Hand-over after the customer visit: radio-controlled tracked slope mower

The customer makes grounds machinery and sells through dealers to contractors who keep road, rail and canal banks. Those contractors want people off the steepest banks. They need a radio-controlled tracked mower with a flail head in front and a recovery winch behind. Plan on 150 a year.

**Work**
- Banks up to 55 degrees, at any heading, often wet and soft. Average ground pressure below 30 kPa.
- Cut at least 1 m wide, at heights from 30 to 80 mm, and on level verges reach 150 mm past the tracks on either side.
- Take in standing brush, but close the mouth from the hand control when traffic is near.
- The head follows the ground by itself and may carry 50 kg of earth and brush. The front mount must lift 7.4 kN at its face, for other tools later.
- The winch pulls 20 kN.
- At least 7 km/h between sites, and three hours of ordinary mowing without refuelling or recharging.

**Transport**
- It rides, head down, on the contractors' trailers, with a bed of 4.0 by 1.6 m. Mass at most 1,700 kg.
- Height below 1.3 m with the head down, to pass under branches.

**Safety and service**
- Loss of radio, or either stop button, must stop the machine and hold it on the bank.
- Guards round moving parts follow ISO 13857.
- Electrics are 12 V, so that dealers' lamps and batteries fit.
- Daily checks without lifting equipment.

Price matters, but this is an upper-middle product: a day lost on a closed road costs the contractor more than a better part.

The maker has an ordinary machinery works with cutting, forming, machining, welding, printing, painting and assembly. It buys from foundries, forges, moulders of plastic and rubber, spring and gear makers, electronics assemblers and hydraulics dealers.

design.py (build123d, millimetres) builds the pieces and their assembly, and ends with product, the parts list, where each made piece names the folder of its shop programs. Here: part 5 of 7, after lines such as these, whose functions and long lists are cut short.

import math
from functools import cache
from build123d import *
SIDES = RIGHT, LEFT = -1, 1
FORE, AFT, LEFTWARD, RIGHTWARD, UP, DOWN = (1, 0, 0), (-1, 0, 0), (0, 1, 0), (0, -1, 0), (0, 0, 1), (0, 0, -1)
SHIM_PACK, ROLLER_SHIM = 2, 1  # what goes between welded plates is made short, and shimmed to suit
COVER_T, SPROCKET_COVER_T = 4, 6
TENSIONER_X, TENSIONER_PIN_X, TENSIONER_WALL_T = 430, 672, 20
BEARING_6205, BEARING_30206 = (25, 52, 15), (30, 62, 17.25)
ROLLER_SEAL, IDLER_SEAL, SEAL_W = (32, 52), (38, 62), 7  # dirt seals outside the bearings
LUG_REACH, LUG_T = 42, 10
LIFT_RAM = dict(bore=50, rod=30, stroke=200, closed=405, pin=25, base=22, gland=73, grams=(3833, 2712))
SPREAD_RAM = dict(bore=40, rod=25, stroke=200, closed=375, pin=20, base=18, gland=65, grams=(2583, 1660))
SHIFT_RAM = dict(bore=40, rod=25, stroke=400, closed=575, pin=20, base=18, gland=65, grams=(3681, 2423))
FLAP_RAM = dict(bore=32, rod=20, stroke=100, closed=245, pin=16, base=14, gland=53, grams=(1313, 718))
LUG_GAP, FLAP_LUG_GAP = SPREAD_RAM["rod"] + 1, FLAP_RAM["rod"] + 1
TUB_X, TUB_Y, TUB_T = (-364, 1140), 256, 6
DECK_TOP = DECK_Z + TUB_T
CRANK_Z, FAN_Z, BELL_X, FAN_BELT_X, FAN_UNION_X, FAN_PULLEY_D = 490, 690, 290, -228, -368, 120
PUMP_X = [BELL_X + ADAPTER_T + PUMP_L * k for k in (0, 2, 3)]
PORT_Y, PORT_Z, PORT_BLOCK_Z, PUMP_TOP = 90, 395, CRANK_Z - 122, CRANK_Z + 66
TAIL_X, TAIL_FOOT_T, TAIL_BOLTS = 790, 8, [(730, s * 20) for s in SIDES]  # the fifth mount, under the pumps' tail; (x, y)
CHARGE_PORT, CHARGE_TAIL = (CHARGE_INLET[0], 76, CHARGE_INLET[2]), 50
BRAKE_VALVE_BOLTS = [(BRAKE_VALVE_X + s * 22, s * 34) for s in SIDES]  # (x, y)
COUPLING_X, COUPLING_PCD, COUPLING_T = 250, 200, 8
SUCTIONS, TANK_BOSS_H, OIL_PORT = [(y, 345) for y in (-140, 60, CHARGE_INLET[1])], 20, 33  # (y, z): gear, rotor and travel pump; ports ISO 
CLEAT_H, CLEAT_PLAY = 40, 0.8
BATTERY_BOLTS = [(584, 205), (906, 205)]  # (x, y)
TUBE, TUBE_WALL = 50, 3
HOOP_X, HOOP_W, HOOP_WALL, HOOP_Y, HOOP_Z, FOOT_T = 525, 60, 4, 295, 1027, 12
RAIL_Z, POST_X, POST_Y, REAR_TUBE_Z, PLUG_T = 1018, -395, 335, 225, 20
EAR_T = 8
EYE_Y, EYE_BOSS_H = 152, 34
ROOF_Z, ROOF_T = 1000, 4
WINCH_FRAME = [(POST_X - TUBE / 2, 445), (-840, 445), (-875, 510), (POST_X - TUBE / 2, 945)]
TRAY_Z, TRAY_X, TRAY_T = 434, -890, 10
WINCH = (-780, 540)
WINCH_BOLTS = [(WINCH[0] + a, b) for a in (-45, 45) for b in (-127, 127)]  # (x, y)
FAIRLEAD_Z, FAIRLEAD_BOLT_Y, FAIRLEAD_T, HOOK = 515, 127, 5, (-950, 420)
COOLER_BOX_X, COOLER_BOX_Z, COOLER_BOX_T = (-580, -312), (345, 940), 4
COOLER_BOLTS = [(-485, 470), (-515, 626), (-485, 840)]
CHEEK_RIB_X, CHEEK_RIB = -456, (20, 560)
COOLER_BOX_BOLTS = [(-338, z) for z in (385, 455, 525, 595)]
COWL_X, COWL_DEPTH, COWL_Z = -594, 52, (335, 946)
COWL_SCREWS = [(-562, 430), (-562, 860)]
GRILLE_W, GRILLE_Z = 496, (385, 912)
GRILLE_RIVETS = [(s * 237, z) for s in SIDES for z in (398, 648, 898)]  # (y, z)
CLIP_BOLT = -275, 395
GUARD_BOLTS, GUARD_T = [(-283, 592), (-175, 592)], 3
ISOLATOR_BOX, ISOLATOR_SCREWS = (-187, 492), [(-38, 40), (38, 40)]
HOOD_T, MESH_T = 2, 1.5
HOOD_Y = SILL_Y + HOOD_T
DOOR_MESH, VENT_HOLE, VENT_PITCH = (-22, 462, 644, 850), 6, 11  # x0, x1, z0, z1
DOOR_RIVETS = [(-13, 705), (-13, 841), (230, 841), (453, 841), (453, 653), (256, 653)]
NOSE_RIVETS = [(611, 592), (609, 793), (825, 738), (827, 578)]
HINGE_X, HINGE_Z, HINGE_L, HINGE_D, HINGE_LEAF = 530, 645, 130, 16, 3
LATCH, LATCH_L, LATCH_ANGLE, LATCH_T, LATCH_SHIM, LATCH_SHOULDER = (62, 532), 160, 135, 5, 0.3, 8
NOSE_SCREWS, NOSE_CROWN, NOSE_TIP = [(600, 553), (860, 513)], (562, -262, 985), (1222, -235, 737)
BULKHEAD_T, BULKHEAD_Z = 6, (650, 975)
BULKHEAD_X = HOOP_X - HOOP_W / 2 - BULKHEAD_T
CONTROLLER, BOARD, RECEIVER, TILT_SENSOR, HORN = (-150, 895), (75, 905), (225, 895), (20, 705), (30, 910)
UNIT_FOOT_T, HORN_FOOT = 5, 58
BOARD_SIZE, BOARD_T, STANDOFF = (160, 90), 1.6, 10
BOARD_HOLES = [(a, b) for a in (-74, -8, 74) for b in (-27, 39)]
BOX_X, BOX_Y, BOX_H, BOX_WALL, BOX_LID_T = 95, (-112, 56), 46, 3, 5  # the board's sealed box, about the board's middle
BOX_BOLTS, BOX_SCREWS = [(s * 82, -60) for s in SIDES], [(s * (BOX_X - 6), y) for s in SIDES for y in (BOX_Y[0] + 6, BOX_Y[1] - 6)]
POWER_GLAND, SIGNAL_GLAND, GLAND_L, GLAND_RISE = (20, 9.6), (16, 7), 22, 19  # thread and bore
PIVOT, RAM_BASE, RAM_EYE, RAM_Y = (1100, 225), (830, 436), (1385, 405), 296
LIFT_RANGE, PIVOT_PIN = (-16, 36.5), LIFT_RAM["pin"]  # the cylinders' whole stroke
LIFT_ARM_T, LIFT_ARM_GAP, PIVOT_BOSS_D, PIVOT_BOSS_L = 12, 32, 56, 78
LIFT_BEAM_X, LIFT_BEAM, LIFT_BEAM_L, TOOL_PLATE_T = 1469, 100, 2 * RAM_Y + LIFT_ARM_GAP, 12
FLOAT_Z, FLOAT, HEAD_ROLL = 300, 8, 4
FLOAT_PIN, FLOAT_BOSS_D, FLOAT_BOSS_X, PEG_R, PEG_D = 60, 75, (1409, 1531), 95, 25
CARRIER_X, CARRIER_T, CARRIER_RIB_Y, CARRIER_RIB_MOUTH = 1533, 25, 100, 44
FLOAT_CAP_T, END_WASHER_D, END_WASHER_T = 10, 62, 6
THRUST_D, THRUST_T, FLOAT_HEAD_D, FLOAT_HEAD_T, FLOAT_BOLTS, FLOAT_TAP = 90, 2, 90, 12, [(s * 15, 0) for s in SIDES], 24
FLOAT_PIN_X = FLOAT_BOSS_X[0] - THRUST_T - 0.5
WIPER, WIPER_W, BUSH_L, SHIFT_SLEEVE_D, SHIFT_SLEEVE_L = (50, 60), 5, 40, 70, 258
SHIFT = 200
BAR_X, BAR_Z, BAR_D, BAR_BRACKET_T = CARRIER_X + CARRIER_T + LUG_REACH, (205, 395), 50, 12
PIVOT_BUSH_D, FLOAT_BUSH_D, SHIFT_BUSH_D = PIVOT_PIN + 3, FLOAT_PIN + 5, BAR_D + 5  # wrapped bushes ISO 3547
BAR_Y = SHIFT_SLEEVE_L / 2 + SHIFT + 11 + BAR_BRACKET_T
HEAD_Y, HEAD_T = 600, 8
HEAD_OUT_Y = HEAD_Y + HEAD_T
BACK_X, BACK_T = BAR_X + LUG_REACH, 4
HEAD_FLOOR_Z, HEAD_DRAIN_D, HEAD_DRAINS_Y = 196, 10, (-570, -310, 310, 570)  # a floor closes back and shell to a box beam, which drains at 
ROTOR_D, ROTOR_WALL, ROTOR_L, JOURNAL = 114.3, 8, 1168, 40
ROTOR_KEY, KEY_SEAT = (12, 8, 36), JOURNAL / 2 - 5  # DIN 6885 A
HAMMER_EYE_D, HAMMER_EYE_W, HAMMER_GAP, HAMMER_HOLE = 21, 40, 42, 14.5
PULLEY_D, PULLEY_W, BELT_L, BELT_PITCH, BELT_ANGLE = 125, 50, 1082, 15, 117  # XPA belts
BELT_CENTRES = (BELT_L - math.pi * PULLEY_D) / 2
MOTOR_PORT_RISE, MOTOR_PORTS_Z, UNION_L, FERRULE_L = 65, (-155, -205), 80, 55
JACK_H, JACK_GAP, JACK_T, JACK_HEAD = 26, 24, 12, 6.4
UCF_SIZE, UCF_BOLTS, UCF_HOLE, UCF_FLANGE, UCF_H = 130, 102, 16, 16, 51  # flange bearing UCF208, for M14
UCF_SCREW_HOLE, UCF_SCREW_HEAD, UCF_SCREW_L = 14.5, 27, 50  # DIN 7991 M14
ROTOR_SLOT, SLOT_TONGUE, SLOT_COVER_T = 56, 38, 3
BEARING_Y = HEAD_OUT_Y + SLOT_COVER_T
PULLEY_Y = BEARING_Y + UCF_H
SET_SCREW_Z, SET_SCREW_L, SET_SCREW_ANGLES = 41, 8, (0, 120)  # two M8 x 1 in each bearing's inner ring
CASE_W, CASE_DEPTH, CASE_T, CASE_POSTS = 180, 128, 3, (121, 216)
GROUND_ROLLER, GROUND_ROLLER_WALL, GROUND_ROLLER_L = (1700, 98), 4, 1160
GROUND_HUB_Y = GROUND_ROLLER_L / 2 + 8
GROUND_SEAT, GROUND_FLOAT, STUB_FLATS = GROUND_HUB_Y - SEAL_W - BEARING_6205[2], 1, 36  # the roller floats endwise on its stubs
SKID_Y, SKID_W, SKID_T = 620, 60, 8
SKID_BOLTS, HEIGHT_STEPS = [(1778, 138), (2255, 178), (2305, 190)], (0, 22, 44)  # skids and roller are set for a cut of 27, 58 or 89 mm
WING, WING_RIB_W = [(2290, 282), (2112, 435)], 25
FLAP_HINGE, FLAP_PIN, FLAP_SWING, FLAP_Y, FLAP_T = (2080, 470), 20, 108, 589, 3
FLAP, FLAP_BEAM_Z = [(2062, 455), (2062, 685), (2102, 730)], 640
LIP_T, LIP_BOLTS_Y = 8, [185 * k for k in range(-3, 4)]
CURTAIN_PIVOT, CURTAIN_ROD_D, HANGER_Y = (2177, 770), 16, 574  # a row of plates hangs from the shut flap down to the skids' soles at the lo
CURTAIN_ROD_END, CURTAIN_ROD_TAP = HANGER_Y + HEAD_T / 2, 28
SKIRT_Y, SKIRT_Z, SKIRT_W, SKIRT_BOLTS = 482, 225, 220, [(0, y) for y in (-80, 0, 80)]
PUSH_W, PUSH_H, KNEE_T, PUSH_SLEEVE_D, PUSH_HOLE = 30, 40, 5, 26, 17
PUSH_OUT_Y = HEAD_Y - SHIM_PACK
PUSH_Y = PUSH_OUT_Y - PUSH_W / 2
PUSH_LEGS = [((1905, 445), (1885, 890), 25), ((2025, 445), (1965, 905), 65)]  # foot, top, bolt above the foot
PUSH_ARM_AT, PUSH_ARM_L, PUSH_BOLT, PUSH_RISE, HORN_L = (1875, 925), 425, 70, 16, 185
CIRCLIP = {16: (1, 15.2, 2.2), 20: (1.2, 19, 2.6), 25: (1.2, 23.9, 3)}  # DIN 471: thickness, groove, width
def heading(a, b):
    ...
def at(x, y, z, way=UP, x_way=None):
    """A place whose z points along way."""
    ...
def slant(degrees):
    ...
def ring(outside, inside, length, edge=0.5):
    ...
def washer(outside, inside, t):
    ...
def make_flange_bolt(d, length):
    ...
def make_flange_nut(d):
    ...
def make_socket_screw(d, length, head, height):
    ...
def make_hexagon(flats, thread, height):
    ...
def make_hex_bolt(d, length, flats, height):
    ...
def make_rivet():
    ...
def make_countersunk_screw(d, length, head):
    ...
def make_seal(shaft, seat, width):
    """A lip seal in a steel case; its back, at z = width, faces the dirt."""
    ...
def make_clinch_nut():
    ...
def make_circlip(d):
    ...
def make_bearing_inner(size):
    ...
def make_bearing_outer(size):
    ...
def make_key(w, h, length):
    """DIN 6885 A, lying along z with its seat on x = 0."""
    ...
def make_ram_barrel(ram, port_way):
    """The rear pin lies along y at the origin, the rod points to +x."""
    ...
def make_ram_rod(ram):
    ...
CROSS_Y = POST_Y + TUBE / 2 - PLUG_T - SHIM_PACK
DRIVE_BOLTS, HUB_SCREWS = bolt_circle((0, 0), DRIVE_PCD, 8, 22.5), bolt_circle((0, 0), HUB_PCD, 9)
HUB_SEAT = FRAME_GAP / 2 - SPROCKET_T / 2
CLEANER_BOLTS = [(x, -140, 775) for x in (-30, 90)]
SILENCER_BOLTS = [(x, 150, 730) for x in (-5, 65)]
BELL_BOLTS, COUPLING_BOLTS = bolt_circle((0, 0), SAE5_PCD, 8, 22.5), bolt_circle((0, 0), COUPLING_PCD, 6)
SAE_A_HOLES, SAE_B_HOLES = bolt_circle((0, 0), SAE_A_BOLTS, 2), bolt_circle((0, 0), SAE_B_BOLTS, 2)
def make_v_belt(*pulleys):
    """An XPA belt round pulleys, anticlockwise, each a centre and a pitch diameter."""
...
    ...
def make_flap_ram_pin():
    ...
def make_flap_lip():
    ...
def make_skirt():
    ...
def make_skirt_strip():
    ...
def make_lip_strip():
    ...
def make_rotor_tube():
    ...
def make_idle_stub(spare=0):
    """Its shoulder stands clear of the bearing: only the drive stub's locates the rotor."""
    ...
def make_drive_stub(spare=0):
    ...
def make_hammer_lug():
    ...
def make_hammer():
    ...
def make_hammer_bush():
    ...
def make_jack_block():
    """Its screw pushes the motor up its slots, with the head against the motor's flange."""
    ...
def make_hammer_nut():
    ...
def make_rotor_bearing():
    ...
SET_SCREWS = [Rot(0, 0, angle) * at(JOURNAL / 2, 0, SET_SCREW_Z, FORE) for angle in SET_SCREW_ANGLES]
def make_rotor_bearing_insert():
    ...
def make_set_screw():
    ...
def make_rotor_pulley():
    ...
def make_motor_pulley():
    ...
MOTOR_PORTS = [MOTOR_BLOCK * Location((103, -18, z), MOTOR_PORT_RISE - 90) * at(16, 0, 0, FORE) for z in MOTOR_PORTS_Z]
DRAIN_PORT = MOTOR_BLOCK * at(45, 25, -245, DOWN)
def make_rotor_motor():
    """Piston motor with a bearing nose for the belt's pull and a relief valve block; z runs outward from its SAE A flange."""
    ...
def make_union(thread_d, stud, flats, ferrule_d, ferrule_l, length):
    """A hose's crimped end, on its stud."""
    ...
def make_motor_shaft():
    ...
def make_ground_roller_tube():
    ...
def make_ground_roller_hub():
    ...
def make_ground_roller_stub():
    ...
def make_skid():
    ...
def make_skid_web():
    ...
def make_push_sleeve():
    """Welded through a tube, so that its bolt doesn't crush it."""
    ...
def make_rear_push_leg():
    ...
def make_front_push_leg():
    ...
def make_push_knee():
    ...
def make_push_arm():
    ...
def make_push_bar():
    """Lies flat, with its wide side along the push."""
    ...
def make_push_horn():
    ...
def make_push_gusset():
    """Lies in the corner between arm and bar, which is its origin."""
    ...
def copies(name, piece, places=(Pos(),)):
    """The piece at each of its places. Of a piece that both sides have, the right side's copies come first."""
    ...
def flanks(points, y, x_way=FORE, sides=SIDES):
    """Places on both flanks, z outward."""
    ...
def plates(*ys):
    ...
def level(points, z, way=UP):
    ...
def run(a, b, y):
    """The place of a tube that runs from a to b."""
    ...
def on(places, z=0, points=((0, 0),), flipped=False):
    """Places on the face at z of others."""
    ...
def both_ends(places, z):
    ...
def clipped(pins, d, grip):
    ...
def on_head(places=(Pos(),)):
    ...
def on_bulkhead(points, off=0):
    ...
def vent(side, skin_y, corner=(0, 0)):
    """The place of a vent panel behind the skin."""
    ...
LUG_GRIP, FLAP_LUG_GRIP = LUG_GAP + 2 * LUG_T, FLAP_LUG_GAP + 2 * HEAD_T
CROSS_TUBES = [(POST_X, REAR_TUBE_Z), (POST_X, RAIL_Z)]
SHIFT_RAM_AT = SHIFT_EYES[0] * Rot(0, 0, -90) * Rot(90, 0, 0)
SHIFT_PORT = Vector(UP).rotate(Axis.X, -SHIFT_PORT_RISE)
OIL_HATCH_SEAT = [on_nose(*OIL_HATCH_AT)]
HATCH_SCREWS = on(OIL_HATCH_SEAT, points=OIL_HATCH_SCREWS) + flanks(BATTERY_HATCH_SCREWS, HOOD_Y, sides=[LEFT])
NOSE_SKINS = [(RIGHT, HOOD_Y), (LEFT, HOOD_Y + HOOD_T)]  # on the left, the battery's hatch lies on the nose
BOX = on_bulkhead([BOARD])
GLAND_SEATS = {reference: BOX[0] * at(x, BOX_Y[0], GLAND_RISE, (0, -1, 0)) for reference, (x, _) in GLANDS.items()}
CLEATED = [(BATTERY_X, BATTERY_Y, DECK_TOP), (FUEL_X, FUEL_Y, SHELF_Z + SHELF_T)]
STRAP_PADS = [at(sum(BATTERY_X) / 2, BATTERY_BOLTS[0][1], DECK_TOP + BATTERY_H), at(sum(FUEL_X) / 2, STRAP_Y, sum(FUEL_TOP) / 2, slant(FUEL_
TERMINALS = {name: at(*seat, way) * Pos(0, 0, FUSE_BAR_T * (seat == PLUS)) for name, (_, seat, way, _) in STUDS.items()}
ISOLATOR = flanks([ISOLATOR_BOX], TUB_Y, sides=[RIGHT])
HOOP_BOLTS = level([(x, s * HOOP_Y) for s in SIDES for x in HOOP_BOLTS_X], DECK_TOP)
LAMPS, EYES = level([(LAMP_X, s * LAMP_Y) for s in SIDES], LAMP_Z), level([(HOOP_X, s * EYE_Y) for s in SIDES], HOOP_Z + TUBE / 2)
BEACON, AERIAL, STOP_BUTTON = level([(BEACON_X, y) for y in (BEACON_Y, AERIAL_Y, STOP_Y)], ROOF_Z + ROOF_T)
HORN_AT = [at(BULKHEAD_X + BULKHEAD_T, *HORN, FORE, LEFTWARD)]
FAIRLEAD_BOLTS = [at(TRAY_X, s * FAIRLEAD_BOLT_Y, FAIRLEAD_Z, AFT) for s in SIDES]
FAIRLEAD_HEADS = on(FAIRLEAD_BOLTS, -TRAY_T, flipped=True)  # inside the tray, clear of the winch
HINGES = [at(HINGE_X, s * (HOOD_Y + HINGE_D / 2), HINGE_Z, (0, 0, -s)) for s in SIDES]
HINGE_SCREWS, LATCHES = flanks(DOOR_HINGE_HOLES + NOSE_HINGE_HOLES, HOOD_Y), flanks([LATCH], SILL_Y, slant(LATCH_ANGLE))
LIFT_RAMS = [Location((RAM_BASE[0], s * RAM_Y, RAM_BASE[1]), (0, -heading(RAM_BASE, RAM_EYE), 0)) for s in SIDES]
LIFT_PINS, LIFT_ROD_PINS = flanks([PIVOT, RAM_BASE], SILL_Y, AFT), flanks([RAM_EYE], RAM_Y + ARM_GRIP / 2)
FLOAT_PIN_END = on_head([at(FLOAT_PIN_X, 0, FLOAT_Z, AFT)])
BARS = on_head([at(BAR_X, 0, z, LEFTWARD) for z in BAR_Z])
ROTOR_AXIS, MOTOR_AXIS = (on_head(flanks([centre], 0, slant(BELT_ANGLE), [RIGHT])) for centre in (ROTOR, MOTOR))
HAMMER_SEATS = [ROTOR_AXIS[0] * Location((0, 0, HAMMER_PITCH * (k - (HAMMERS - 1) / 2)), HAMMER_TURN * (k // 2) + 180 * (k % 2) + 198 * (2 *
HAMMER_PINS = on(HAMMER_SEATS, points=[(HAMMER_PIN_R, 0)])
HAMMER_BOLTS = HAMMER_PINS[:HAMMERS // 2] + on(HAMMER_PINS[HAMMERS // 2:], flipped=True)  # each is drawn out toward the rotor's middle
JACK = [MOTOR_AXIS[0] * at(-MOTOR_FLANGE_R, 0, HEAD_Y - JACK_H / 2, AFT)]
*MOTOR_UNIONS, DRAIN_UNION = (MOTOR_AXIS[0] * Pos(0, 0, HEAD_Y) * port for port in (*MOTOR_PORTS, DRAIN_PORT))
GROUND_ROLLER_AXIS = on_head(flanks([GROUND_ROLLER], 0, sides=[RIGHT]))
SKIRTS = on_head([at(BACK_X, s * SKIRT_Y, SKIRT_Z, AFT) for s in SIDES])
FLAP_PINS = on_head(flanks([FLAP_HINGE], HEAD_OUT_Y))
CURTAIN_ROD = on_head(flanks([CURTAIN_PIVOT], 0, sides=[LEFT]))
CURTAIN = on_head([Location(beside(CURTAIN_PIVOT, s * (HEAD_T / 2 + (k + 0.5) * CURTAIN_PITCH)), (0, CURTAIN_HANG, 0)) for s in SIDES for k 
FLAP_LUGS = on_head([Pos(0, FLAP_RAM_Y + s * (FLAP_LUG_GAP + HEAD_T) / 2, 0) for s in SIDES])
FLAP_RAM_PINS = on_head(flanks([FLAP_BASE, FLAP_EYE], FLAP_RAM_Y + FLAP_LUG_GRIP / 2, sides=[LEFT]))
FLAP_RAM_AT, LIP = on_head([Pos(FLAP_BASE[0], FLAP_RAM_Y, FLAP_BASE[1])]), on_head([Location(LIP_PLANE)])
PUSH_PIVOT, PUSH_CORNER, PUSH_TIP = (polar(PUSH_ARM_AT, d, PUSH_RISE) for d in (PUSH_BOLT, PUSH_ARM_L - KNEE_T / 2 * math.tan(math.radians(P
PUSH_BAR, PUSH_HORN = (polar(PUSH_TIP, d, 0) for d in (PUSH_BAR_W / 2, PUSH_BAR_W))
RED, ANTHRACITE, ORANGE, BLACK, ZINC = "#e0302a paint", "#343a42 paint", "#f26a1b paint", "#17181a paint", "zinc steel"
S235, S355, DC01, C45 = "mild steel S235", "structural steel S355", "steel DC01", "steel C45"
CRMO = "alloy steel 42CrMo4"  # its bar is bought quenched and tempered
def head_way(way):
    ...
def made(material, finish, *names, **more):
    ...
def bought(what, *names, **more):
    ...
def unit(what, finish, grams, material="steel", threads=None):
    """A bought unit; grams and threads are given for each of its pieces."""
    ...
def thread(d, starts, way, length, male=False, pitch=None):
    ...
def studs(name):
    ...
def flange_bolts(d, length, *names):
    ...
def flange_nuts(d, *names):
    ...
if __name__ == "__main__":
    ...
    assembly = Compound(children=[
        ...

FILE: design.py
        *copies("Battery", make_battery()),  # Battery
        *copies("Main fuse", make_main_fuse()),  # Main fuse
        *copies("Cleat", make_cleat(), [at(sum(xs) / 2, y + s * CLEAT_PLAY, z + CLEAT_H / 2, (0, s, 0)) for xs, ys, z in CLEATED for s, y in zip(SIDES, ys)]),  # Cleat
        *copies("Battery strap", make_battery_strap(), [Pos(0, BATTERY_BOLTS[0][1], DECK_TOP)]),  # Battery strap
        *copies("Strap pad", make_strap_pad(), STRAP_PADS),  # Strap pad
        *copies("Battery bolt", make_flange_bolt(6, 10), level(BATTERY_BOLTS, DECK_TOP + HOOD_T)),  # Battery bolt

        *copies("Cooler", make_cooler()),  # Cooler
        *copies("Cooler cheek", make_cooler_cheek(), [Pos(0, s * (TUB_Y + COOLER_BOX_T / 2), 0) for s in SIDES]),  # Cooler cheek
        *copies("Cheek rib", make_cheek_rib(), [at(CHEEK_RIB_X, s * (TUB_Y + COOLER_BOX_T + CHEEK_RIB[0] / 2), sum(COOLER_BOX_Z) / 2, FORE, LEFTWARD) for s in SIDES]),  # Cheek rib
        *copies("Cooler lid", make_cooler_lid()),  # Cooler lid
        *copies("Cooler bolt", make_flange_bolt(8, 16), flanks(COOLER_BOLTS, TUB_Y + COOLER_BOX_T)),  # Cooler bolt
        *copies("Cooler box bolt", make_flange_bolt(6, 12), flanks(COOLER_BOX_BOLTS, TUB_Y + COOLER_BOX_T)),  # Cooler box bolt
        *copies("Rear cowl", make_rear_cowl()),  # Rear cowl
        *copies("Cowl bolt", make_flange_bolt(6, 12), flanks(COWL_SCREWS, TUB_Y + COOLER_BOX_T + HOOD_T)),  # Cowl bolt
        *copies("Cowl nut", make_clinch_nut(), on(flanks(COWL_SCREWS, TUB_Y), flipped=True)),  # Cowl nut
        *copies("Rear grille", make_rear_grille(), [at(COWL_X + HOOD_T, -GRILLE_W / 2, GRILLE_Z[0], FORE, LEFTWARD)]),  # Rear grille
        *copies("Grille rivet", make_rivet(), [at(COWL_X, y, z, AFT) for y, z in GRILLE_RIVETS]),  # Grille rivet
        *copies("Fan guard", make_fan_guard(), plates(TUB_Y + GUARD_T / 2)),  # Fan guard
        *copies("Guard bolt", make_flange_bolt(6, 10), flanks(GUARD_BOLTS, TUB_Y + GUARD_T)),  # Guard bolt
        *copies("Clip bolt", make_flange_bolt(6, 12), flanks([CLIP_BOLT], TUB_Y)),  # Clip bolt
        *copies("Isolator", make_isolator()),  # Isolator
        *copies("Isolator nut", make_hexagon(27, 22, 5), ISOLATOR),  # Isolator nut
        *copies("Isolator key", make_isolator_key(), on(ISOLATOR, -TUB_T)),  # Isolator key
        *copies("Isolator cover", make_isolator_cover(), ISOLATOR),  # Isolator cover
        *copies("Isolator cover screw", make_flange_bolt(6, 12), on(ISOLATOR, COVER_T, ISOLATOR_SCREWS)),  # Isolator cover screw

        *copies("Hoop leg", make_hoop_leg(), [at(HOOP_X, s * HOOP_Y, DECK_TOP + FOOT_T, UP, (0, s, 0)) for s in SIDES]),  # Hoop leg
        *copies("Hoop bar", make_hoop_bar(), [at(HOOP_X, -HOOP_Y, HOOP_Z, LEFTWARD, UP)]),  # Hoop bar
        *copies("Hoop foot", make_hoop_foot(), level([(HOOP_X, s * HOOP_Y) for s in SIDES], DECK_TOP)),  # Hoop foot
        *copies("Hoop bolt", make_flange_bolt(12, 35), on(HOOP_BOLTS, FOOT_T)),  # Hoop bolt
        *copies("Hoop nut", make_flange_nut(12), on(HOOP_BOLTS, -TUB_T, flipped=True)),  # Hoop nut
        *copies("Roof rail", make_roof_rail(), [at(POST_X + TUBE / 2, s * HOOP_Y, RAIL_Z, FORE) for s in SIDES]),  # Roof rail
        *copies("Roof", make_roof(), [Pos(0, 0, HOOP_Z)]),  # Roof
        *copies("Beacon plate", make_beacon_plate(), [Pos(0, 0, ROOF_Z)]),  # Beacon plate
        *copies("Bulkhead", make_bulkhead(), [Pos(BULKHEAD_X, 0, 0)]),  # Bulkhead
        *copies("Eye boss", make_eye_boss(), EYES),  # Eye boss
        *copies("Lifting eye", make_lifting_eye(), on(EYES, EYE_BOSS_H)),  # Lifting eye
        *copies("Lamp tab", make_lamp_tab(), LAMPS),  # Lamp tab
        *copies("Work lamp", make_work_lamp(), LAMPS),  # Work lamp
        *copies("Lamp bolt", make_flange_bolt(8, 16), on(LAMPS, ROOF_T)),  # Lamp bolt
        *copies("Beacon", make_beacon(), [BEACON]),  # Beacon
        *copies("Aerial", make_aerial(), [AERIAL]),  # Aerial
        *copies("Roof nut", make_flange_nut(12), on([BEACON, AERIAL], -ROOF_T, flipped=True)),  # Roof nut
        *copies("Stop button", make_stop_button(), [STOP_BUTTON]),  # Stop button
        *copies("Stop button nut", make_hexagon(27, 22, 5), on([STOP_BUTTON], -ROOF_T, flipped=True)),  # Stop button nut
        *copies("Rear post", make_rear_post(), level([(POST_X, s * POST_Y) for s in SIDES], POST_Z[0])),  # Rear post
        *copies("Post ear", make_post_ear(), [at(POST_X, s * (POST_Y + (TUBE + EAR_T) / 2), z, way) for s in SIDES for z, way in ((REAR_TUBE_Z, DOWN), (RAIL_Z, UP))]),  # Post ear
        *copies("Ear shim", washer(32, 17, SHIM_PACK), flanks(CROSS_TUBES, CROSS_Y + PLUG_T)),  # Ear shim
        *copies("Ear bolt", make_flange_bolt(16, 40), flanks(CROSS_TUBES, POST_Y + TUBE / 2 + EAR_T)),  # Ear bolt
        *copies("Winch rail", make_winch_rail(), [run(*WINCH_FRAME[0:2], s * POST_Y) for s in SIDES]),  # Winch rail
        *copies("Winch knuckle", make_winch_knuckle(), [run(*WINCH_FRAME[1:3], s * POST_Y) for s in SIDES]),  # Winch knuckle
        *copies("Winch stay", make_winch_stay(), [run(*WINCH_FRAME[2:4], s * POST_Y) for s in SIDES]),  # Winch stay
        *copies("Winch tray", make_winch_tray()),  # Winch tray
        *copies("Winch", make_winch(), [Pos(WINCH[0], 0, WINCH[1])]),  # Winch
        *copies("Winch drum", make_winch_drum(), flanks([WINCH], 0, sides=[LEFT])),  # Winch drum
        *copies("Winch bolt", make_flange_bolt(10, 30), level(WINCH_BOLTS, TRAY_Z - TRAY_T, DOWN)),  # Winch bolt
        *copies("Fairlead", make_fairlead(), [at(TRAY_X, 0, FAIRLEAD_Z, AFT)]),  # Fairlead
        *copies("Fairlead bolt", make_flange_bolt(10, 30), FAIRLEAD_HEADS),  # Fairlead bolt
        *copies("Fairlead nut", make_flange_nut(10), on(FAIRLEAD_BOLTS, FAIRLEAD_T)),  # Fairlead nut
        *copies("Hook", make_hook(), [Pos(HOOK[0], 0, HOOK[1])]),  # Hook

        *copies("Right door", make_right_door()),  # Right door
        *copies("Left door", make_left_door()),  # Left door
        *copies("Door vent", make_door_vent(), [vent(s, HOOD_Y, DOOR_MESH[::2]) for s in SIDES]),  # Door vent
        *copies("Door rivet", make_rivet(), flanks(DOOR_RIVETS, HOOD_Y)),  # Door rivet
        *copies("Nose", make_nose()),  # Nose
        *copies("Nose vent", make_nose_vent(), [vent(*skin) for skin in NOSE_SKINS]),  # Nose vent
        *copies("Nose rivet", make_rivet(), [place for s, y in NOSE_SKINS for place in flanks(NOSE_RIVETS, y, sides=[s])]),  # Nose rivet
        *copies("Nose bolt", make_flange_bolt(6, 12), [place for s, y in NOSE_SKINS for place in flanks(NOSE_SCREWS, y, sides=[s])]),  # Nose bolt
        *copies("Oil hatch", make_oil_hatch(), OIL_HATCH_SEAT),  # Oil hatch
        *copies("Battery hatch", make_battery_hatch(), [Pos(0, HOOD_Y + HOOD_T / 2, 0)]),  # Battery hatch
        *copies("Hatch screw", make_flange_bolt(6, 12), on(HATCH_SCREWS, HOOD_T)),  # Hatch screw
        *copies("Hatch nut", make_clinch_nut(), on(HATCH_SCREWS, -HOOD_T, flipped=True)),  # Hatch nut
        *copies("Fixed leaf", make_fixed_leaf(), HINGES),  # Fixed leaf
        *copies("Door leaf", make_door_leaf(), HINGES),  # Door leaf
        *copies("Hinge bolt", make_flange_bolt(6, 12), on(HINGE_SCREWS, HINGE_LEAF)),  # Hinge bolt
        *copies("Hinge nut", make_clinch_nut(), on(HINGE_SCREWS, -HOOD_T, flipped=True)),  # Hinge nut
        *copies("Latch washer", washer(20, 10.5, HOOD_T), LATCHES),  # Latch washer
        *copies("Latch shim", washer(16, 10.1, LATCH_SHIM), on(LATCHES, HOOD_T)),  # Latch shim
        *copies("Door latch", make_door_latch(), on(LATCHES, HOOD_T + LATCH_SHIM)),  # Door latch
        *copies("Wave washer", washer(20, 10.5, 0.5), on(LATCHES, HOOD_T + LATCH_SHIM + LATCH_T)),  # Wave washer
        *copies("Latch screw", make_latch_screw(), LATCHES),  # Latch screw

        *copies("Controller", make_controller()),  # Controller
        *copies("Receiver", make_receiver()),  # Receiver
        *copies("Tilt sensor", make_tilt_sensor()),  # Tilt sensor
        *copies("Horn", make_horn(), HORN_AT),  # Horn
        *copies("Horn bolt", make_flange_bolt(6, 10), on(HORN_AT, UNIT_FOOT_T, [(HORN_FOOT, 0)])),  # Horn bolt
        *copies("Terminal nut", make_hexagon(13, 8, 6.8), on(TERMINALS.values(), 2)),  # Terminal nut
        *copies("Unit bolt", make_flange_bolt(6, 12), on_bulkhead(UNIT_SCREWS, UNIT_FOOT_T)),  # Unit bolt
        *copies("Board box", make_board_box(), BOX),  # Board box
        *copies("Box bolt", make_flange_bolt(6, 16), on(BOX, -BULKHEAD_T, BOX_BOLTS, True)),  # Box bolt
        *copies("Power gland", make_gland(*POWER_GLAND), [GLAND_SEATS["J1"], GLAND_SEATS["J2"]]),  # Power gland
        *copies("Signal gland", make_gland(*SIGNAL_GLAND), [GLAND_SEATS["J3"], GLAND_SEATS["J4"]]),  # Signal gland
        *copies("Relay board", make_relay_board(), on_bulkhead([BOARD], STANDOFF)),  # Relay board
        *copies("Board screw", make_socket_screw(3, 6, 5.5, 3), on(BOX, STANDOFF + BOARD_T, BOARD_HOLES)),  # Board screw
        *copies("Board lid", make_board_lid(), on(BOX, BOX_H)),  # Board lid
        *copies("Lid screw", make_socket_screw(4, 16, 7, 4), on(BOX, BOX_H + BOX_LID_T, BOX_SCREWS)),  # Lid screw

        *copies("Inner lift arm", make_inner_lift_arm(), plates(RAM_Y - (LIFT_ARM_GAP + LIFT_ARM_T) / 2)),  # Inner lift arm
        *copies("Outer lift arm", make_outer_lift_arm(), plates(RAM_Y + (LIFT_ARM_GAP + LIFT_ARM_T) / 2)),  # Outer lift arm
        *copies("Pivot boss", make_pivot_boss(), flanks([PIVOT], RAM_Y - PIVOT_BOSS_L / 2)),  # Pivot boss
        *copies("Pivot bush", ring(PIVOT_BUSH_D, PIVOT_PIN, 30), both_ends(flanks([PIVOT], RAM_Y), PIVOT_BOSS_L / 2 - 30)),  # Pivot bush
        *copies("Lift beam", make_lift_beam(), [at(LIFT_BEAM_X, -LIFT_BEAM_L / 2, FLOAT_Z, LEFTWARD)]),  # Lift beam
        *copies("Tool plate", make_tool_plate(), [Pos(LIFT_BEAM_X + LIFT_BEAM / 2, 0, FLOAT_Z)]),  # Tool plate
        *copies("Float boss", make_float_boss(), [at(FLOAT_BOSS_X[0], 0, FLOAT_Z, FORE)]),  # Float boss
        *copies("Float bush", ring(FLOAT_BUSH_D, FLOAT_PIN, BUSH_L), both_ends([at(sum(FLOAT_BOSS_X) / 2, 0, FLOAT_Z, FORE)], (FLOAT_BOSS_X[1] - FLOAT_BOSS_X[0]) / 2 - BUSH_L)),  # Float bush
        *copies("Lift barrel", make_ram_barrel(LIFT_RAM, DOWN), LIFT_RAMS),  # Lift barrel
        *copies("Lift rod", make_ram_rod(LIFT_RAM), on(LIFT_RAMS, points=[(math.dist(RAM_BASE, RAM_EYE) - LIFT_RAM["closed"], 0)])),  # Lift rod
        *copies("Ram spacer", make_ram_spacer(), both_ends(flanks([RAM_BASE], RAM_Y), LIFT_RAM["rod"] / 2 + 0.5)),  # Ram spacer
        *copies("Lift pin", make_lift_pin(), LIFT_PINS),  # Lift pin
        *copies("Lift rod pin", make_lift_rod_pin(), LIFT_ROD_PINS),  # Lift rod pin
        *copies("Lift clip", make_circlip(PIVOT_PIN), clipped(LIFT_PINS, PIVOT_PIN, CHEEK_GRIP) + clipped(LIFT_ROD_PINS, PIVOT_PIN, ARM_GRIP)),  # Lift clip

        *copies("Carrier plate", make_carrier_plate(), on_head([Pos(CARRIER_X, 0, FLOAT_Z)])),  # Carrier plate
        *copies("Float pin", make_float_pin(), on_head([at(CARRIER_X + CARRIER_T, 0, FLOAT_Z, AFT)])),  # Float pin
        *copies("Thrust washer", make_thrust_washer(), [at(x, 0, FLOAT_Z, FORE) for x in (FLOAT_PIN_X, CARRIER_X - THRUST_T)]),  # Thrust washer
        *copies("Float cap", make_float_cap(), FLOAT_PIN_END),  # Float cap
        *copies("Float bolt", make_flange_bolt(12, 30), on(FLOAT_PIN_END, FLOAT_CAP_T, FLOAT_BOLTS)),  # Float bolt
        *copies("Float peg", make_float_peg(), on_head([at(CARRIER_X + CARRIER_T, 0, FLOAT_Z + s * PEG_R, AFT) for s in SIDES])),  # Float peg
        *copies("Carrier rib", make_carrier_rib(), on_head([Pos(BAR_X, s * CARRIER_RIB_Y, FLOAT_Z) for s in SIDES])),  # Carrier rib
        *copies("Shift sleeve", make_shift_sleeve(), BARS),  # Shift sleeve
        *copies("Shift bush", ring(SHIFT_BUSH_D, BAR_D, BUSH_L), both_ends(BARS, SHIFT_SLEEVE_L / 2 - WIPER_W - BUSH_L)),  # Shift bush
        *copies("Shift wiper", make_seal(*WIPER, WIPER_W), both_ends(BARS, SHIFT_SLEEVE_L / 2 - WIPER_W)),  # Shift wiper
        *copies("Shift bar", make_shift_bar(), BARS),  # Shift bar
        *copies("End washer", make_end_washer(), both_ends(BARS, BAR_Y) + on(ROTOR_AXIS + MOTOR_AXIS, PULLEY_Y + PULLEY_W)),  # End washer
        *copies("End bolt", make_flange_bolt(12, 30), on(both_ends(BARS, BAR_Y) + on(ROTOR_AXIS + MOTOR_AXIS, PULLEY_Y + PULLEY_W), END_WASHER_T)),  # End bolt
        *copies("Shift barrel", make_ram_barrel(SHIFT_RAM, SHIFT_PORT), [SHIFT_RAM_AT]),  # Shift barrel
        *copies("Shift rod", make_ram_rod(SHIFT_RAM), [SHIFT_RAM_AT * Pos(SHIFT, 0, 0)]),  # Shift rod

        *copies("Right head plate", make_right_head_plate(), on_head(plates(HEAD_Y + HEAD_T / 2)[:1])),  # Right head plate
        *copies("Left head plate", make_left_head_plate(), on_head(plates(HEAD_Y + HEAD_T / 2)[1:])),  # Left head plate
        *copies("Wing rib", make_wing_rib(), on_head([run(*WING, s * (HEAD_OUT_Y + WING_RIB_W / 2)) * at(-BACK_T, 0, math.dist(*WING) / 2, AFT) for s in SIDES])),  # Wing rib
        *copies("Head shell", make_head_shell(), on_head()),  # Head shell
        *copies("Head back", make_head_back(), on_head()),  # Head back
        *copies("Head rib", make_head_rib(), on_head(plates(BAR_Y - BAR_BRACKET_T / 2))),  # Head rib
        *copies("Head floor", make_head_floor(), on_head([Pos(0, 0, HEAD_FLOOR_Z)])),  # Head floor

        *copies("Lug gusset", make_lug_gusset(), on_head([Pos(BACK_X + BACK_T, -HEAD_Y, FLOAT_Z + s * (LUG_GAP + LUG_T) / 2) for s in SIDES])),  # Lug gusset
        *copies("Bar bracket", make_bar_bracket(), on_head([at(BAR_X, s * (BAR_Y - BAR_BRACKET_T / 2), z, way) for s in SIDES for z, way in zip(BAR_Z, (DOWN, UP))])),  # Bar bracket
        *copies("Motor hood", make_motor_hood(), on_head([Pos(0, -HEAD_Y, 0)])),  # Motor hood
        *copies("Case post", make_case_post(), on(ROTOR_AXIS, HEAD_OUT_Y, [(x, 0) for x in CASE_POSTS])),  # Case post
        *copies("Belt case", make_belt_case(), on(ROTOR_AXIS, HEAD_OUT_Y)),  # Belt case
        *copies("Case bolt", make_flange_bolt(8, 20), on(ROTOR_AXIS, HEAD_OUT_Y + CASE_DEPTH, [(x, 0) for x in CASE_POSTS])),  # Case bolt
        *copies("Rotor tube", make_rotor_tube(), ROTOR_AXIS),  # Rotor tube
        *copies("Drive stub", make_drive_stub(), on(ROTOR_AXIS, ROTOR_L / 2)),  # Drive stub
        *copies("Idle stub", make_idle_stub(), on(ROTOR_AXIS, -ROTOR_L / 2, flipped=True)),  # Idle stub
        *copies("Hammer lug", make_hammer_lug(), both_ends(HAMMER_SEATS, (HAMMER_GAP + HEAD_T) / 2)),  # Hammer lug
        *copies("Hammer", make_hammer(), HAMMER_PINS),  # Hammer
        *copies("Hammer bush", make_hammer_bush(), on(HAMMER_PINS, -HAMMER_GAP / 2)),  # Hammer bush
        *copies("Hammer bolt", make_hex_bolt(14, 80, 21, 8.8), on(HAMMER_BOLTS, HAMMER_GAP / 2 + HEAD_T)),  # Hammer bolt
        *copies("Hammer nut", make_hammer_nut(), on(HAMMER_BOLTS, -HAMMER_GAP / 2 - HEAD_T, flipped=True)),  # Hammer nut
        *copies("Rotor bearing", make_rotor_bearing(), both_ends(ROTOR_AXIS, BEARING_Y)),  # Rotor bearing
        *copies("Rotor bearing insert", make_rotor_bearing_insert(), both_ends(ROTOR_AXIS, BEARING_Y + 2)),  # Rotor bearing insert
        *copies("Set screw", make_set_screw(), on([end * screw for end in both_ends(ROTOR_AXIS, BEARING_Y + 2) for screw in SET_SCREWS], SET_SCREW_L)),  # Set screw
        *copies("Slot cover", make_slot_cover(), on_head(plates(HEAD_OUT_Y + SLOT_COVER_T / 2))),  # Slot cover
        *copies("Slot filler", make_slot_filler(), on_head(plates(HEAD_Y + HEAD_T / 2))),  # Slot filler
        *copies("Bearing screw", make_countersunk_screw(14, UCF_SCREW_L, UCF_SCREW_HEAD), on(on_head(flanks(BEARING_BOLTS, HEAD_Y)), flipped=True)),  # Bearing screw
        *copies("Bearing nut", make_hammer_nut(), on_head(flanks(BEARING_BOLTS, BEARING_Y + UCF_FLANGE))),  # Bearing nut
        *copies("Rotor key", make_key(*ROTOR_KEY), on(ROTOR_AXIS, PULLEY_Y + PULLEY_W / 2, [(KEY_SEAT, 0)])),  # Rotor key
        *copies("Rotor pulley", make_rotor_pulley(), on(ROTOR_AXIS, PULLEY_Y)),  # Rotor pulley
        *copies("Motor pulley", make_motor_pulley(), on(MOTOR_AXIS, PULLEY_Y)),  # Motor pulley
        *copies("Rotor belt", make_v_belt(((0, 0), PULLEY_D), ((BELT_CENTRES, 0), PULLEY_D)), [ROTOR_AXIS[0] * Pos(0, 0, PULLEY_Y + PULLEY_W / 2 + k * BELT_PITCH) for k in (-1, 0, 1)]),  # Rotor belt
        *copies("Rotor motor", make_rotor_motor(), on(MOTOR_AXIS, HEAD_Y)),  # Rotor motor
        *copies("Motor union", make_union(27, 16, 36, 38, FERRULE_L, UNION_L), MOTOR_UNIONS),  # Motor union
        *copies("Drain union", make_union(14, 12, 19, 19, FERRULE_L / 2, UNION_L / 2), [DRAIN_UNION]),  # Drain union
        *copies("Motor shaft", make_motor_shaft(), on(MOTOR_AXIS, HEAD_Y)),  # Motor shaft
        *copies("Motor bolt", make_flange_bolt(10, 25), on(MOTOR_AXIS, HEAD_OUT_Y, MOTOR_HOLES)),  # Motor bolt
        *copies("Jack block", make_jack_block(), on(JACK, JACK_GAP)),  # Jack block
        *copies("Jack screw", make_hex_bolt(10, 50, 16, JACK_HEAD), on(JACK, JACK_HEAD, flipped=True)),  # Jack screw
        *copies("Jack nut", make_hexagon(16, 10, 8.4), on(JACK, JACK_GAP + JACK_T)),  # Jack nut
        *copies("Ground roller tube", make_ground_roller_tube(), GROUND_ROLLER_AXIS),  # Ground roller tube
        *copies("Ground roller hub", make_ground_roller_hub(), both_ends(GROUND_ROLLER_AXIS, GROUND_ROLLER_L / 2)),  # Ground roller hub
        *copies("Ground inner ring", make_bearing_inner(BEARING_6205), both_ends(GROUND_ROLLER_AXIS, GROUND_SEAT)),  # Ground inner ring
        *copies("Ground outer ring", make_bearing_outer(BEARING_6205), both_ends(GROUND_ROLLER_AXIS, GROUND_SEAT)),  # Ground outer ring
        *copies("Ground seal", make_seal(*ROLLER_SEAL, SEAL_W), both_ends(GROUND_ROLLER_AXIS, GROUND_HUB_Y - SEAL_W)),  # Ground seal
        *copies("Ground roller stub", make_ground_roller_stub(), both_ends(GROUND_ROLLER_AXIS, GROUND_HUB_Y)),  # Ground roller stub
        *copies("Ground roller bolt", make_flange_bolt(16, 40), both_ends(GROUND_ROLLER_AXIS, HEAD_OUT_Y + HEAD_T)),  # Ground roller bolt
        *copies("Skirt", make_skirt(), SKIRTS),  # Skirt
        *copies("Skirt strip", make_skirt_strip(), on(SKIRTS, LIP_T)),  # Skirt strip
        *copies("Skirt bolt", make_flange_bolt(6, 20), on(SKIRTS, LIP_T + FLAP_T, SKIRT_BOLTS)),  # Skirt bolt
        *copies("Skirt nut", make_clinch_nut(), on(SKIRTS, -BACK_T, SKIRT_BOLTS, True)),  # Skirt nut
        *copies("Skid", make_skid(), on_head(plates(SKID_Y))),  # Skid
        *copies("Skid web", make_skid_web(), on_head(plates(HEAD_OUT_Y + HEAD_T / 2))),  # Skid web
        *copies("Skid bolt", make_flange_bolt(12, 30), on_head(flanks(SKID_BOLTS, HEAD_OUT_Y + HEAD_T))),  # Skid bolt
        *copies("Skid nut", make_flange_nut(12), on(on_head(flanks(SKID_BOLTS, HEAD_Y)), flipped=True)),  # Skid nut

        *copies("Flap", make_flap(), on_head()),  # Flap
        *copies("Flap beam", make_flap_beam(), on_head([at(FLAP[0][0] + FLAP_T + PUSH_H / 2, -FLAP_Y, FLAP_BEAM_Z, LEFTWARD)])),  # Flap beam
        *copies("Flap cheek", make_flap_cheek(), on_head(plates(FLAP_Y + HEAD_T / 2))),  # Flap cheek
        *copies("Flap lever", make_flap_lever(), FLAP_LUGS),  # Flap lever
        *copies("Flap base lug", make_flap_base_lug(), FLAP_LUGS),  # Flap base lug
        *copies("Flap pin", make_flap_pin(), FLAP_PINS),  # Flap pin
        *copies("Flap clip", make_circlip(20), clipped(FLAP_PINS, 20, HEAD_OUT_Y - FLAP_Y)),  # Flap clip
        *copies("Flap barrel", make_ram_barrel(FLAP_RAM, UP), FLAP_RAM_AT),  # Flap barrel
        *copies("Flap rod", make_ram_rod(FLAP_RAM), FLAP_RAM_AT),  # Flap rod
        *copies("Flap ram pin", make_flap_ram_pin(), FLAP_RAM_PINS),  # Flap ram pin
        *copies("Flap ram clip", make_circlip(16), clipped(FLAP_RAM_PINS, 16, FLAP_LUG_GRIP)),  # Flap ram clip
        *copies("Flap lip", make_flap_lip(), LIP),  # Flap lip
        *copies("Lip strip", make_lip_strip(), on(LIP, LIP_T)),  # Lip strip
        *copies("Lip bolt", make_flange_bolt(8, 25), on(LIP, LIP_T + FLAP_T, LIP_BOLTS)),  # Lip bolt
        *copies("Lip nut", make_flange_nut(8), on(LIP, -FLAP_T, LIP_BOLTS, True)),  # Lip nut
        *copies("Curtain hanger", make_curtain_hanger(), on_head([Pos(0, k * HANGER_Y, 0) for k in (-1, 0, 1)])),  # Curtain hanger
        *copies("Curtain rod", make_curtain_rod(), CURTAIN_ROD),  # Curtain rod
        *copies("Curtain bolt", make_flange_bolt(10, 25), both_ends(CURTAIN_ROD, CURTAIN_ROD_END)),  # Curtain bolt
        *copies("Curtain plate", make_curtain_plate(), CURTAIN),  # Curtain plate
        *copies("Rear push leg", make_rear_push_leg(), on_head([run(*PUSH_LEGS[0][:2], s * PUSH_Y) for s in SIDES])),  # Rear push leg
        *copies("Front push leg", make_front_push_leg(), on_head([run(*PUSH_LEGS[1][:2], s * PUSH_Y) for s in SIDES])),  # Front push leg
        *copies("Push knee", make_push_knee(), on_head(plates(PUSH_OUT_Y - PUSH_W - KNEE_T / 2, PUSH_OUT_Y + KNEE_T / 2))),  # Push knee
        *copies("Push arm", make_push_arm(), on_head([run(PUSH_ARM_AT, PUSH_TIP, s * PUSH_Y) for s in SIDES])),  # Push arm
        *copies("Push bar", make_push_bar(), on_head(flanks([PUSH_BAR], -PUSH_OUT_Y, sides=[LEFT]))),  # Push bar
        *copies("Push horn", make_push_horn(), on_head([at(PUSH_HORN[0], s * PUSH_Y, PUSH_HORN[1], FORE, DOWN) for s in SIDES])),  # Push horn
        *copies("Push gusset", make_push_gusset(), on_head([at(PUSH_CORNER[0], s * (PUSH_OUT_Y - PUSH_W), PUSH_CORNER[1], slant(PUSH_RISE - 90 * s), slant(PUSH_RISE)) for s in SIDES])),  # Push gusset
        *copies("Push sleeve", make_push_sleeve(), on_head(flanks([PUSH_PIVOT, *LEG_BOLTS], PUSH_OUT_Y - PUSH_W))),  # Push sleeve
        *copies("Push shim", washer(32, 17, SHIM_PACK), on_head(flanks(LEG_BOLTS, PUSH_OUT_Y))),  # Push shim
        *copies("Push bolt", make_flange_bolt(16, 60), on_head(flanks([PUSH_PIVOT], PUSH_OUT_Y + KNEE_T) + flanks(LEG_BOLTS, HEAD_OUT_Y))),  # Push bolt
        *copies("Push nut", make_flange_nut(16), on(on_head(flanks([PUSH_PIVOT], PUSH_OUT_Y - PUSH_W - KNEE_T) + flanks(LEG_BOLTS, PUSH_OUT_Y - PUSH_W)), flipped=True)),  # Push nut
    ])

    HEAD_UP, HEAD_DOWN, HEAD_LEFT, HEAD_RIGHT = map(head_way, (UP, DOWN, LEFTWARD, RIGHTWARD))
    LIFT_WAY, LIFT_OUT = slant(heading(RAM_BASE, RAM_EYE)), math.dist(RAM_BASE, RAM_EYE) - LIFT_RAM["closed"]
    RAMS = {"Lift": LIFT_RAM, "Spread": SPREAD_RAM, "Shift": SHIFT_RAM, "Flap": FLAP_RAM}

    pieces = {
        **made(S355, ANTHRACITE, "Tub", "Bow plate", "Stern plate", "Deck", "Sill", "Sill web", "Slide sleeve", "Ram lug", "Coupler bracket", "Tank cleat", "Tube plug", "Pin keeper", "Tail seat",
               "Tail foot", "Drive rib", "Coupler foot", "Rear push leg", "Front push leg", "Push arm", "Push bar", "Push sleeve",
               "Inner track plate", "Outer track plate", "Frame roof", "Guide wall", "Tensioner wall", "Idler guide", "Slide beam", "Beam end", "Idler arm", "Idler fork", "Idler hub",
               "Hoop leg", "Hoop bar", "Hoop foot", "Eye boss", "Rear post", "Post ear", "Winch tray", "Inner lift arm", "Outer lift arm", "Pivot boss", "Lift beam", "Tool plate", "Float boss",
               "Carrier plate", "Float peg", "Carrier rib", "Shift sleeve", "Rotor tube", "Drive stub", "Idle stub", "Hammer lug", "Skid", "Skid web"),
        **made(S235, ANTHRACITE, "Engine bracket", "Cross tube", "Shelf post", "Belly cover", "Sprocket cover", "Oil cap", "Pump plate", "Oil tank shell", "Oil tank front",
               "Oil tank back", "Oil tank lid", "Tank boss", "Tank shelf", "Cleat", "Cooler cheek", "Cooler lid", "Fan guard", "Roof rail", "Roof", "Beacon plate", "Bulkhead", "Lamp tab",
               "Winch rail", "Winch knuckle", "Winch stay", "Belt case", "Ground roller tube", "Ground roller hub", "Push knee", "Push horn", "Push gusset",
               "Cheek rib", "Sump deck", "Tank baffle", "Filler neck", "Vent pipe", "Curtain plate"),
        **made(S355, RED, "Right head plate", "Left head plate", "Head shell", "Head back", "Head rib", "Head floor", "Bar bracket", "Motor hood", "Case post", "Flap base lug", "Flap", "Flap beam",
               "Flap cheek", "Flap lever", "Jack block", "Slot cover", "Slot filler", "Wing rib", "Lug gusset", "Curtain hanger"),
        **made(DC01, RED, "Right door", "Left door", "Nose", "Oil hatch", "Battery hatch", "Rear cowl"),
        **made(DC01, BLACK, "Door vent", "Nose vent", "Rear grille", "Tank strap", "Battery strap"),
        **made(S355, BLACK, "Door latch"),
        **made(S235, ZINC, "Lip strip", "Skirt strip", "Grease hatch", "End washer", "Ram spacer", "Float cap"),
        **made("ductile iron", BLACK, "Track roller", "Idler wheel"),
        **made(C45, BLACK, "Idler cap"),
        **made(C45, ZINC, "Ram pin", "Lift rod pin", "Flap pin", "Flap ram pin", "Roller spacer", "Curtain rod"),
        **made(CRMO, ZINC, "Lift pin"),
        **made(CRMO, ANTHRACITE, "Float pin"),
        **made(C45, "blackened steel", "Roller axle", "Idler axle", "Ground roller stub", "Hammer bush"),
        **made(CRMO, "chrome", "Shift bar"),
        **made("wear steel 450 HB", BLACK, "Sprocket"),
        **made(CRMO, BLACK, "Hammer"),
        **made("acetal (POM)", "black plastic", "Tail pad", "Slide collar", "Thrust washer"),
        **made("HDPE", "black plastic", "Fuel tank"),
        **made("PA12", "#343a42 plastic", "Isolator cover"),
        **made("rubber NBR", "black rubber", "Tank mat", "Flap lip", "Skirt"),
        **made("foam", "black rubber", "Strap pad"),
        **made("FR4", "green plastic", "Relay board"),

        **flange_bolts(6, 10, "Oil cap bolt", "Tank strap bolt", "Battery bolt", "Guard bolt", "Horn bolt", "Sill bolt"),
        **flange_bolts(6, 12, "Belly bolt", "Cooler box bolt", "Clip bolt", "Cowl bolt", "Isolator cover screw", "Hinge bolt", "Nose bolt", "Hatch screw", "Unit bolt"),
        **flange_bolts(6, 16, "Collar bolt", "Valve bolt", "Brake valve bolt", "Box bolt"),
        **flange_bolts(6, 20, "Skirt bolt"),
        **flange_bolts(8, 16, "Cover bolt", "Hatch bolt", "Tank bolt", "Cooler bolt", "Lamp bolt"),
        **flange_bolts(8, 20, "Pad screw", "Coupling bolt", "Shelf bolt", "Case bolt", "Wall bolt"),
        **flange_bolts(8, 25, "Air cleaner bolt", "Silencer bolt", "Lip bolt"),
        **flange_bolts(10, 25, "Motor bolt", "Tail bolt", "Curtain bolt"),
        **flange_bolts(10, 30, "Pump plate bolt", "Gear pump bolt", "Winch bolt", "Fairlead bolt"),
        **flange_bolts(12, 25, "Final drive bolt"),
        **flange_bolts(12, 30, "Travel pump bolt", "Rotor pump bolt", "End bolt", "Skid bolt", "Float bolt"),
        **flange_bolts(12, 35, "Hoop bolt"),
        **flange_bolts(12, 50, "Tensioner nose bolt"),
        **flange_bolts(16, 40, "Roller bolt", "Idler bolt", "Tensioner foot bolt", "Ear bolt", "Ground roller bolt"),
        **flange_bolts(16, 60, "Push bolt"),
        **bought("CLINCH M6", "Hinge nut", "Cowl nut", "Skirt nut", "Hatch nut"),
        **flange_nuts(8, "Lip nut"),
        **flange_nuts(10, "Fairlead nut"),
        **flange_nuts(12, "Mount nut", "Engine nut", "Hoop nut", "Roof nut", "Skid nut", "Tail nut"),
        **flange_nuts(16, "Push nut"),
        **bought("countersunk socket screw M14 x 50, class 10.9, zinc flake, DIN 7991", "Bearing screw", material="steel", finish=ZINC, threads=thread(14, [(0, 0, -HEAD_T)], DOWN, UCF_SCREW_L - HEAD_T, True)),
        **bought("ISO4017 M10x50", "Jack screw"),
        **bought("ISO4032 M10", "Jack nut"),
        **bought("ISO4762 M3x6", "Board screw"),
        **bought("ISO4762 M4x16", "Lid screw"),
        **bought("ISO4762 M10x35", "Sprocket screw"),  # fitted with thread lock
        **bought("ISO4017 M14x80", "Hammer bolt"),
        **bought("ISO7040 M14", "Hammer nut", "Bearing nut"),
        **bought("ISO7089 M10", "Latch washer"),
        **bought("DIN137 M10", "Wave washer"),
        **bought("ISO4032 M8", "Terminal nut"),
        **bought("sealed blind rivet 4 x 8, dome head", "Grille rivet", "Door rivet", "Nose rivet", material="steel", finish=ZINC, set=True),
        **unit("sealed ball bearing 6205-2RS, 25 x 52 x 15", "steel", {"Roller inner ring": 40, "Roller outer ring": 90, "Ground inner ring": 40, "Ground outer ring": 90}),
        **unit("taper roller bearing 30206, 30 x 62 x 17.25", "steel", {"Idler inner ring": 154, "Idler outer ring": 76}),  # packed with grease
        **unit("four-bolt flange ball bearing for a 40 mm shaft, single-lip seals behind steel flingers, 4800 rpm, UCF208 pattern", "#2d4f7c paint", {"Rotor bearing": 1621, "Rotor bearing insert": 279},
               threads={"Rotor bearing insert": [thread(8, [screw.position], screw.z_axis.direction, 5.9, pitch=1)[0] for screw in SET_SCREWS]}),
        **bought("cup-point set screw M8 x 1 x 8 with thread lock patch, sold in the bearing's ring", "Set screw", material="steel", finish="blackened steel",
                 threads=thread(8, [(0, 0, 0)], DOWN, SET_SCREW_L, True, 1)),
        **unit("shaft seal 32 x 52 x 7 with dust lip, DIN 3760 AS", "black rubber", {"Roller seal": 16, "Ground seal": 16}, "rubber NBR"),
        **unit("shaft seal 38 x 62 x 7 with dust lip, DIN 3760 AS", "black rubber", {"Idler seal": 22}, "rubber NBR"),
        **unit("rubber-covered end cap seal 47 x 7", "black rubber", {"Idler plug": 18}, "rubber NBR"),
        **bought("blanking grommet for a 32 mm hole in 4 mm plate", "Cap plug", material="rubber NBR", finish="black rubber"),
        **unit("steel-cased rod wiper 50 x 60 x 5", "black rubber", {"Shift wiper": 12}, "rubber NBR"),
        **bought("shim washers 17 x 32 x 0.5, two or to suit", "Roller shim", material="steel", finish=ZINC),
        **bought("shim washers 17 x 32 x 0.5, four or to suit", "Ear shim", "Push shim", material="steel", finish=ZINC),
        **bought("shim rings 30 x 37, 0.05 and 0.1 thick, to suit", "Idler shim", material="steel", finish="steel"),
        # The slit bushes are PTFE-lined and run dry; they are drawn closed, at the size that they have once pressed in
        **unit("wrapped composite bush 25 x 28 x 30", "bronze", {"Pivot bush": 28}),
        **unit("wrapped composite bush 50 x 55 x 40", "bronze", {"Shift bush": 125}),
        **unit("wrapped composite bush 60 x 65 x 40", "bronze", {"Float bush": 150}),
        **{name: {"bought": f"shaft circlip DIN 471 {d} x {CIRCLIP[d][0]}, groove {CIRCLIP[d][1]}", "material": "spring steel", "finish": "blackened steel", "flexible": True}
           for name, d in {"Flap ram clip": 16, "Ram pin clip": 20, "Flap clip": 20, "Lift clip": 25}.items()},
        **unit("parallel key DIN6885 A 12 x 8 x 36, steel C45", "steel", {"Rotor key": 25}),
        **bought("shim ring DIN 988 10 x 16 x 0.3", "Latch shim", material="steel", finish="steel"),
        **unit("low-head shoulder screw 10 x 8, M8, with thread lock patch", ZINC, {"Latch screw": 15}, threads={"Latch screw": thread(8, [(0, 0, 0)], DOWN, 8, True)}),
        **unit("eye bolt DIN580 M20, 1200 kg, steel C15E", ORANGE, {"Lifting eye": 450}, threads={"Lifting eye": thread(20, [(0, 0, 0)], DOWN, 30, True)}),
        **unit("bolt-on steel hinge 130 x 104, 8 mm pin", RED, {"Fixed leaf": 270, "Door leaf": 190}),

        **unit("three-cylinder water-cooled diesel engine, 1.6 l, 29 kW at 2600 rpm, SAE 5 housing, 12 V 2 kW starter, 55 A alternator, CAN governor, loom with start relay, "
               "reversing fan with hydraulic hub, fan and belt guard, dipstick on the right", "#4a4f55 paint",
               {"Engine": 128000, "Crankshaft": 32000, "Fan": 3400, "Alternator pulley": 600, "Belt guard": 2400}, "cast iron",
               {"Engine": thread(10, [(BELL_X, y, CRANK_Z + z) for y, z in BELL_BOLTS], AFT, 20) + thread(8, CLEANER_BOLTS, LEFTWARD, 18) + thread(8, SILENCER_BOLTS, RIGHTWARD, 18)
                + studs("Engine"),
                "Crankshaft": thread(8, [(x, y, COUPLING_X) for x, y in COUPLING_BOLTS], DOWN, 16)}),
        **bought("clip-on rubber edge band for 6 mm plate, cut to length", "Drive hose trim", "Lift hose trim", "Slot trim", material="rubber NBR", finish="black rubber", flexible=True),
        **bought("V-belt XPA 907", "Fan belt", material="rubber", finish="black rubber", flexible=True),
        **bought("V-belt XPA 1082", "Rotor belt", material="rubber", finish="black rubber", flexible=True),
        **unit("fail-safe rubber buffer mount 75 x 50 M12, two studs with interlocked cores", ZINC, {"Mount plate": 125}, threads={"Mount plate": thread(12, [(0, 0, 0)], DOWN, 28, True)}),
        **unit("fail-safe rubber buffer mount 75 x 50 M12, two studs with interlocked cores", "black rubber", {"Mount rubber": 230}, "rubber"),
        **unit("flywheel coupling 250 Nm, SAE B 13-tooth hub", "steel", {"Coupling": 3200}),
        **unit("tandem swash-plate pump 2 x 21 cc, 300 bar, SAE B, charge pump, 12 V 1.5 A proportional coils", BLACK, {"Travel pump": 23000, "Pump shaft": 3000},
               threads={"Travel pump": thread(12, [(PUMP_X[1], y, CRANK_Z) for y, _ in SAE_B_HOLES], AFT, 20) + thread(6, [(*bolt, PUMP_TOP) for bolt in BRAKE_VALVE_BOLTS], DOWN, 14)
                        + thread(OIL_PORT, [CHARGE_PORT], RIGHTWARD, 20)}),
        **unit("swash-plate pump 23 cc, 280 bar, SAE B, charge pump, 12 V 1.5 A proportional coils", BLACK, {"Rotor pump": 14000},
               threads={"Rotor pump": thread(10, [(PUMP_X[2], y, CRANK_Z) for y, _ in SAE_A_HOLES], AFT, 20) + thread(10, [(*bolt, PORT_BLOCK_Z) for bolt in TAIL_BOLTS], UP, 20)}),
        **unit("gear pump 8 cc, 180 bar, SAE A, rear suction elbow", "aluminium", {"Gear pump": 3000}, "aluminium"),
        **unit("flanged block with two 3/2 hydraulic solenoid valves, 30 bar, vented without current, 12 V 0.8 A coils", "aluminium", {"Brake valve": 900}, "aluminium"),
        **unit("six-section hydraulic solenoid valve, 25 l/min, 180 bar, 12 V 2 A coils, load checks and throttles, float valve on the lift, flap relieved at 60 bar", "steel", {"Valve block": 10500}),
        **unit("track final drive: 20 cc piston motor, planetary gearbox 18:1, spring brake", BLACK, {"Final drive": 13000, "Final drive hub": 13000},
               threads={"Final drive": thread(12, DRIVE_BOLTS, UP, 20), "Final drive hub": thread(10, [(x, y, HUB_SEAT) for x, y in HUB_SCREWS], DOWN, 16)}),
        **bought("rubber track belt 250 x 72 x 46 with steel cords and cores", "Track", material="rubber", finish="#2b2824 rubber", grams=52000, flexible=True),
        **unit("track tensioner: grease cylinder with nitrogen recoil spring, 50 mm ram at 105 bar, 20 kN, 15 mm to its stop", BLACK, {"Tensioner": 5200},
               threads={"Tensioner": thread(16, [(0, 0, 0)], UP, 34) + thread(12, [(-19, 0, TENSIONER_PIN_X - TENSIONER_X)], FORE, 38)}),
        **{f"{use} {part}": {"bought": "welded hydraulic cylinder, bore {bore}, rod {rod}, stroke {stroke}, 180 bar, with banjos".format(**ram), "material": "steel", "finish": finish, "grams": grams}
           for use, ram in RAMS.items() for part, finish, grams in zip(("barrel", "rod"), (BLACK, "chrome"), ram["grams"])},
        **unit("hydraulic piston motor 19 cc, 280 bar, SAE A, with bearing nose and relief valves", BLACK, {"Rotor motor": 12000, "Motor shaft": 1200},
               threads={"Rotor motor": thread(10, MOTOR_HOLES, DOWN, 18) + thread(27, [port.position for port in MOTOR_PORTS], -MOTOR_PORTS[0].z_axis.direction, 18, pitch=2)
                        + thread(14, [DRAIN_PORT.position], UP, 14, pitch=1.5), "Motor shaft": thread(12, [(0, 0, PULLEY_Y - HEAD_Y + PULLEY_W - 1)], DOWN, 26)}),
        **unit("hose union DN19 with ferrule, stud ISO 9974 M27 x 2", ZINC, {"Motor union": 380}, threads={"Motor union": thread(27, [(0, 0, 0)], DOWN, 16, True, 2)}),
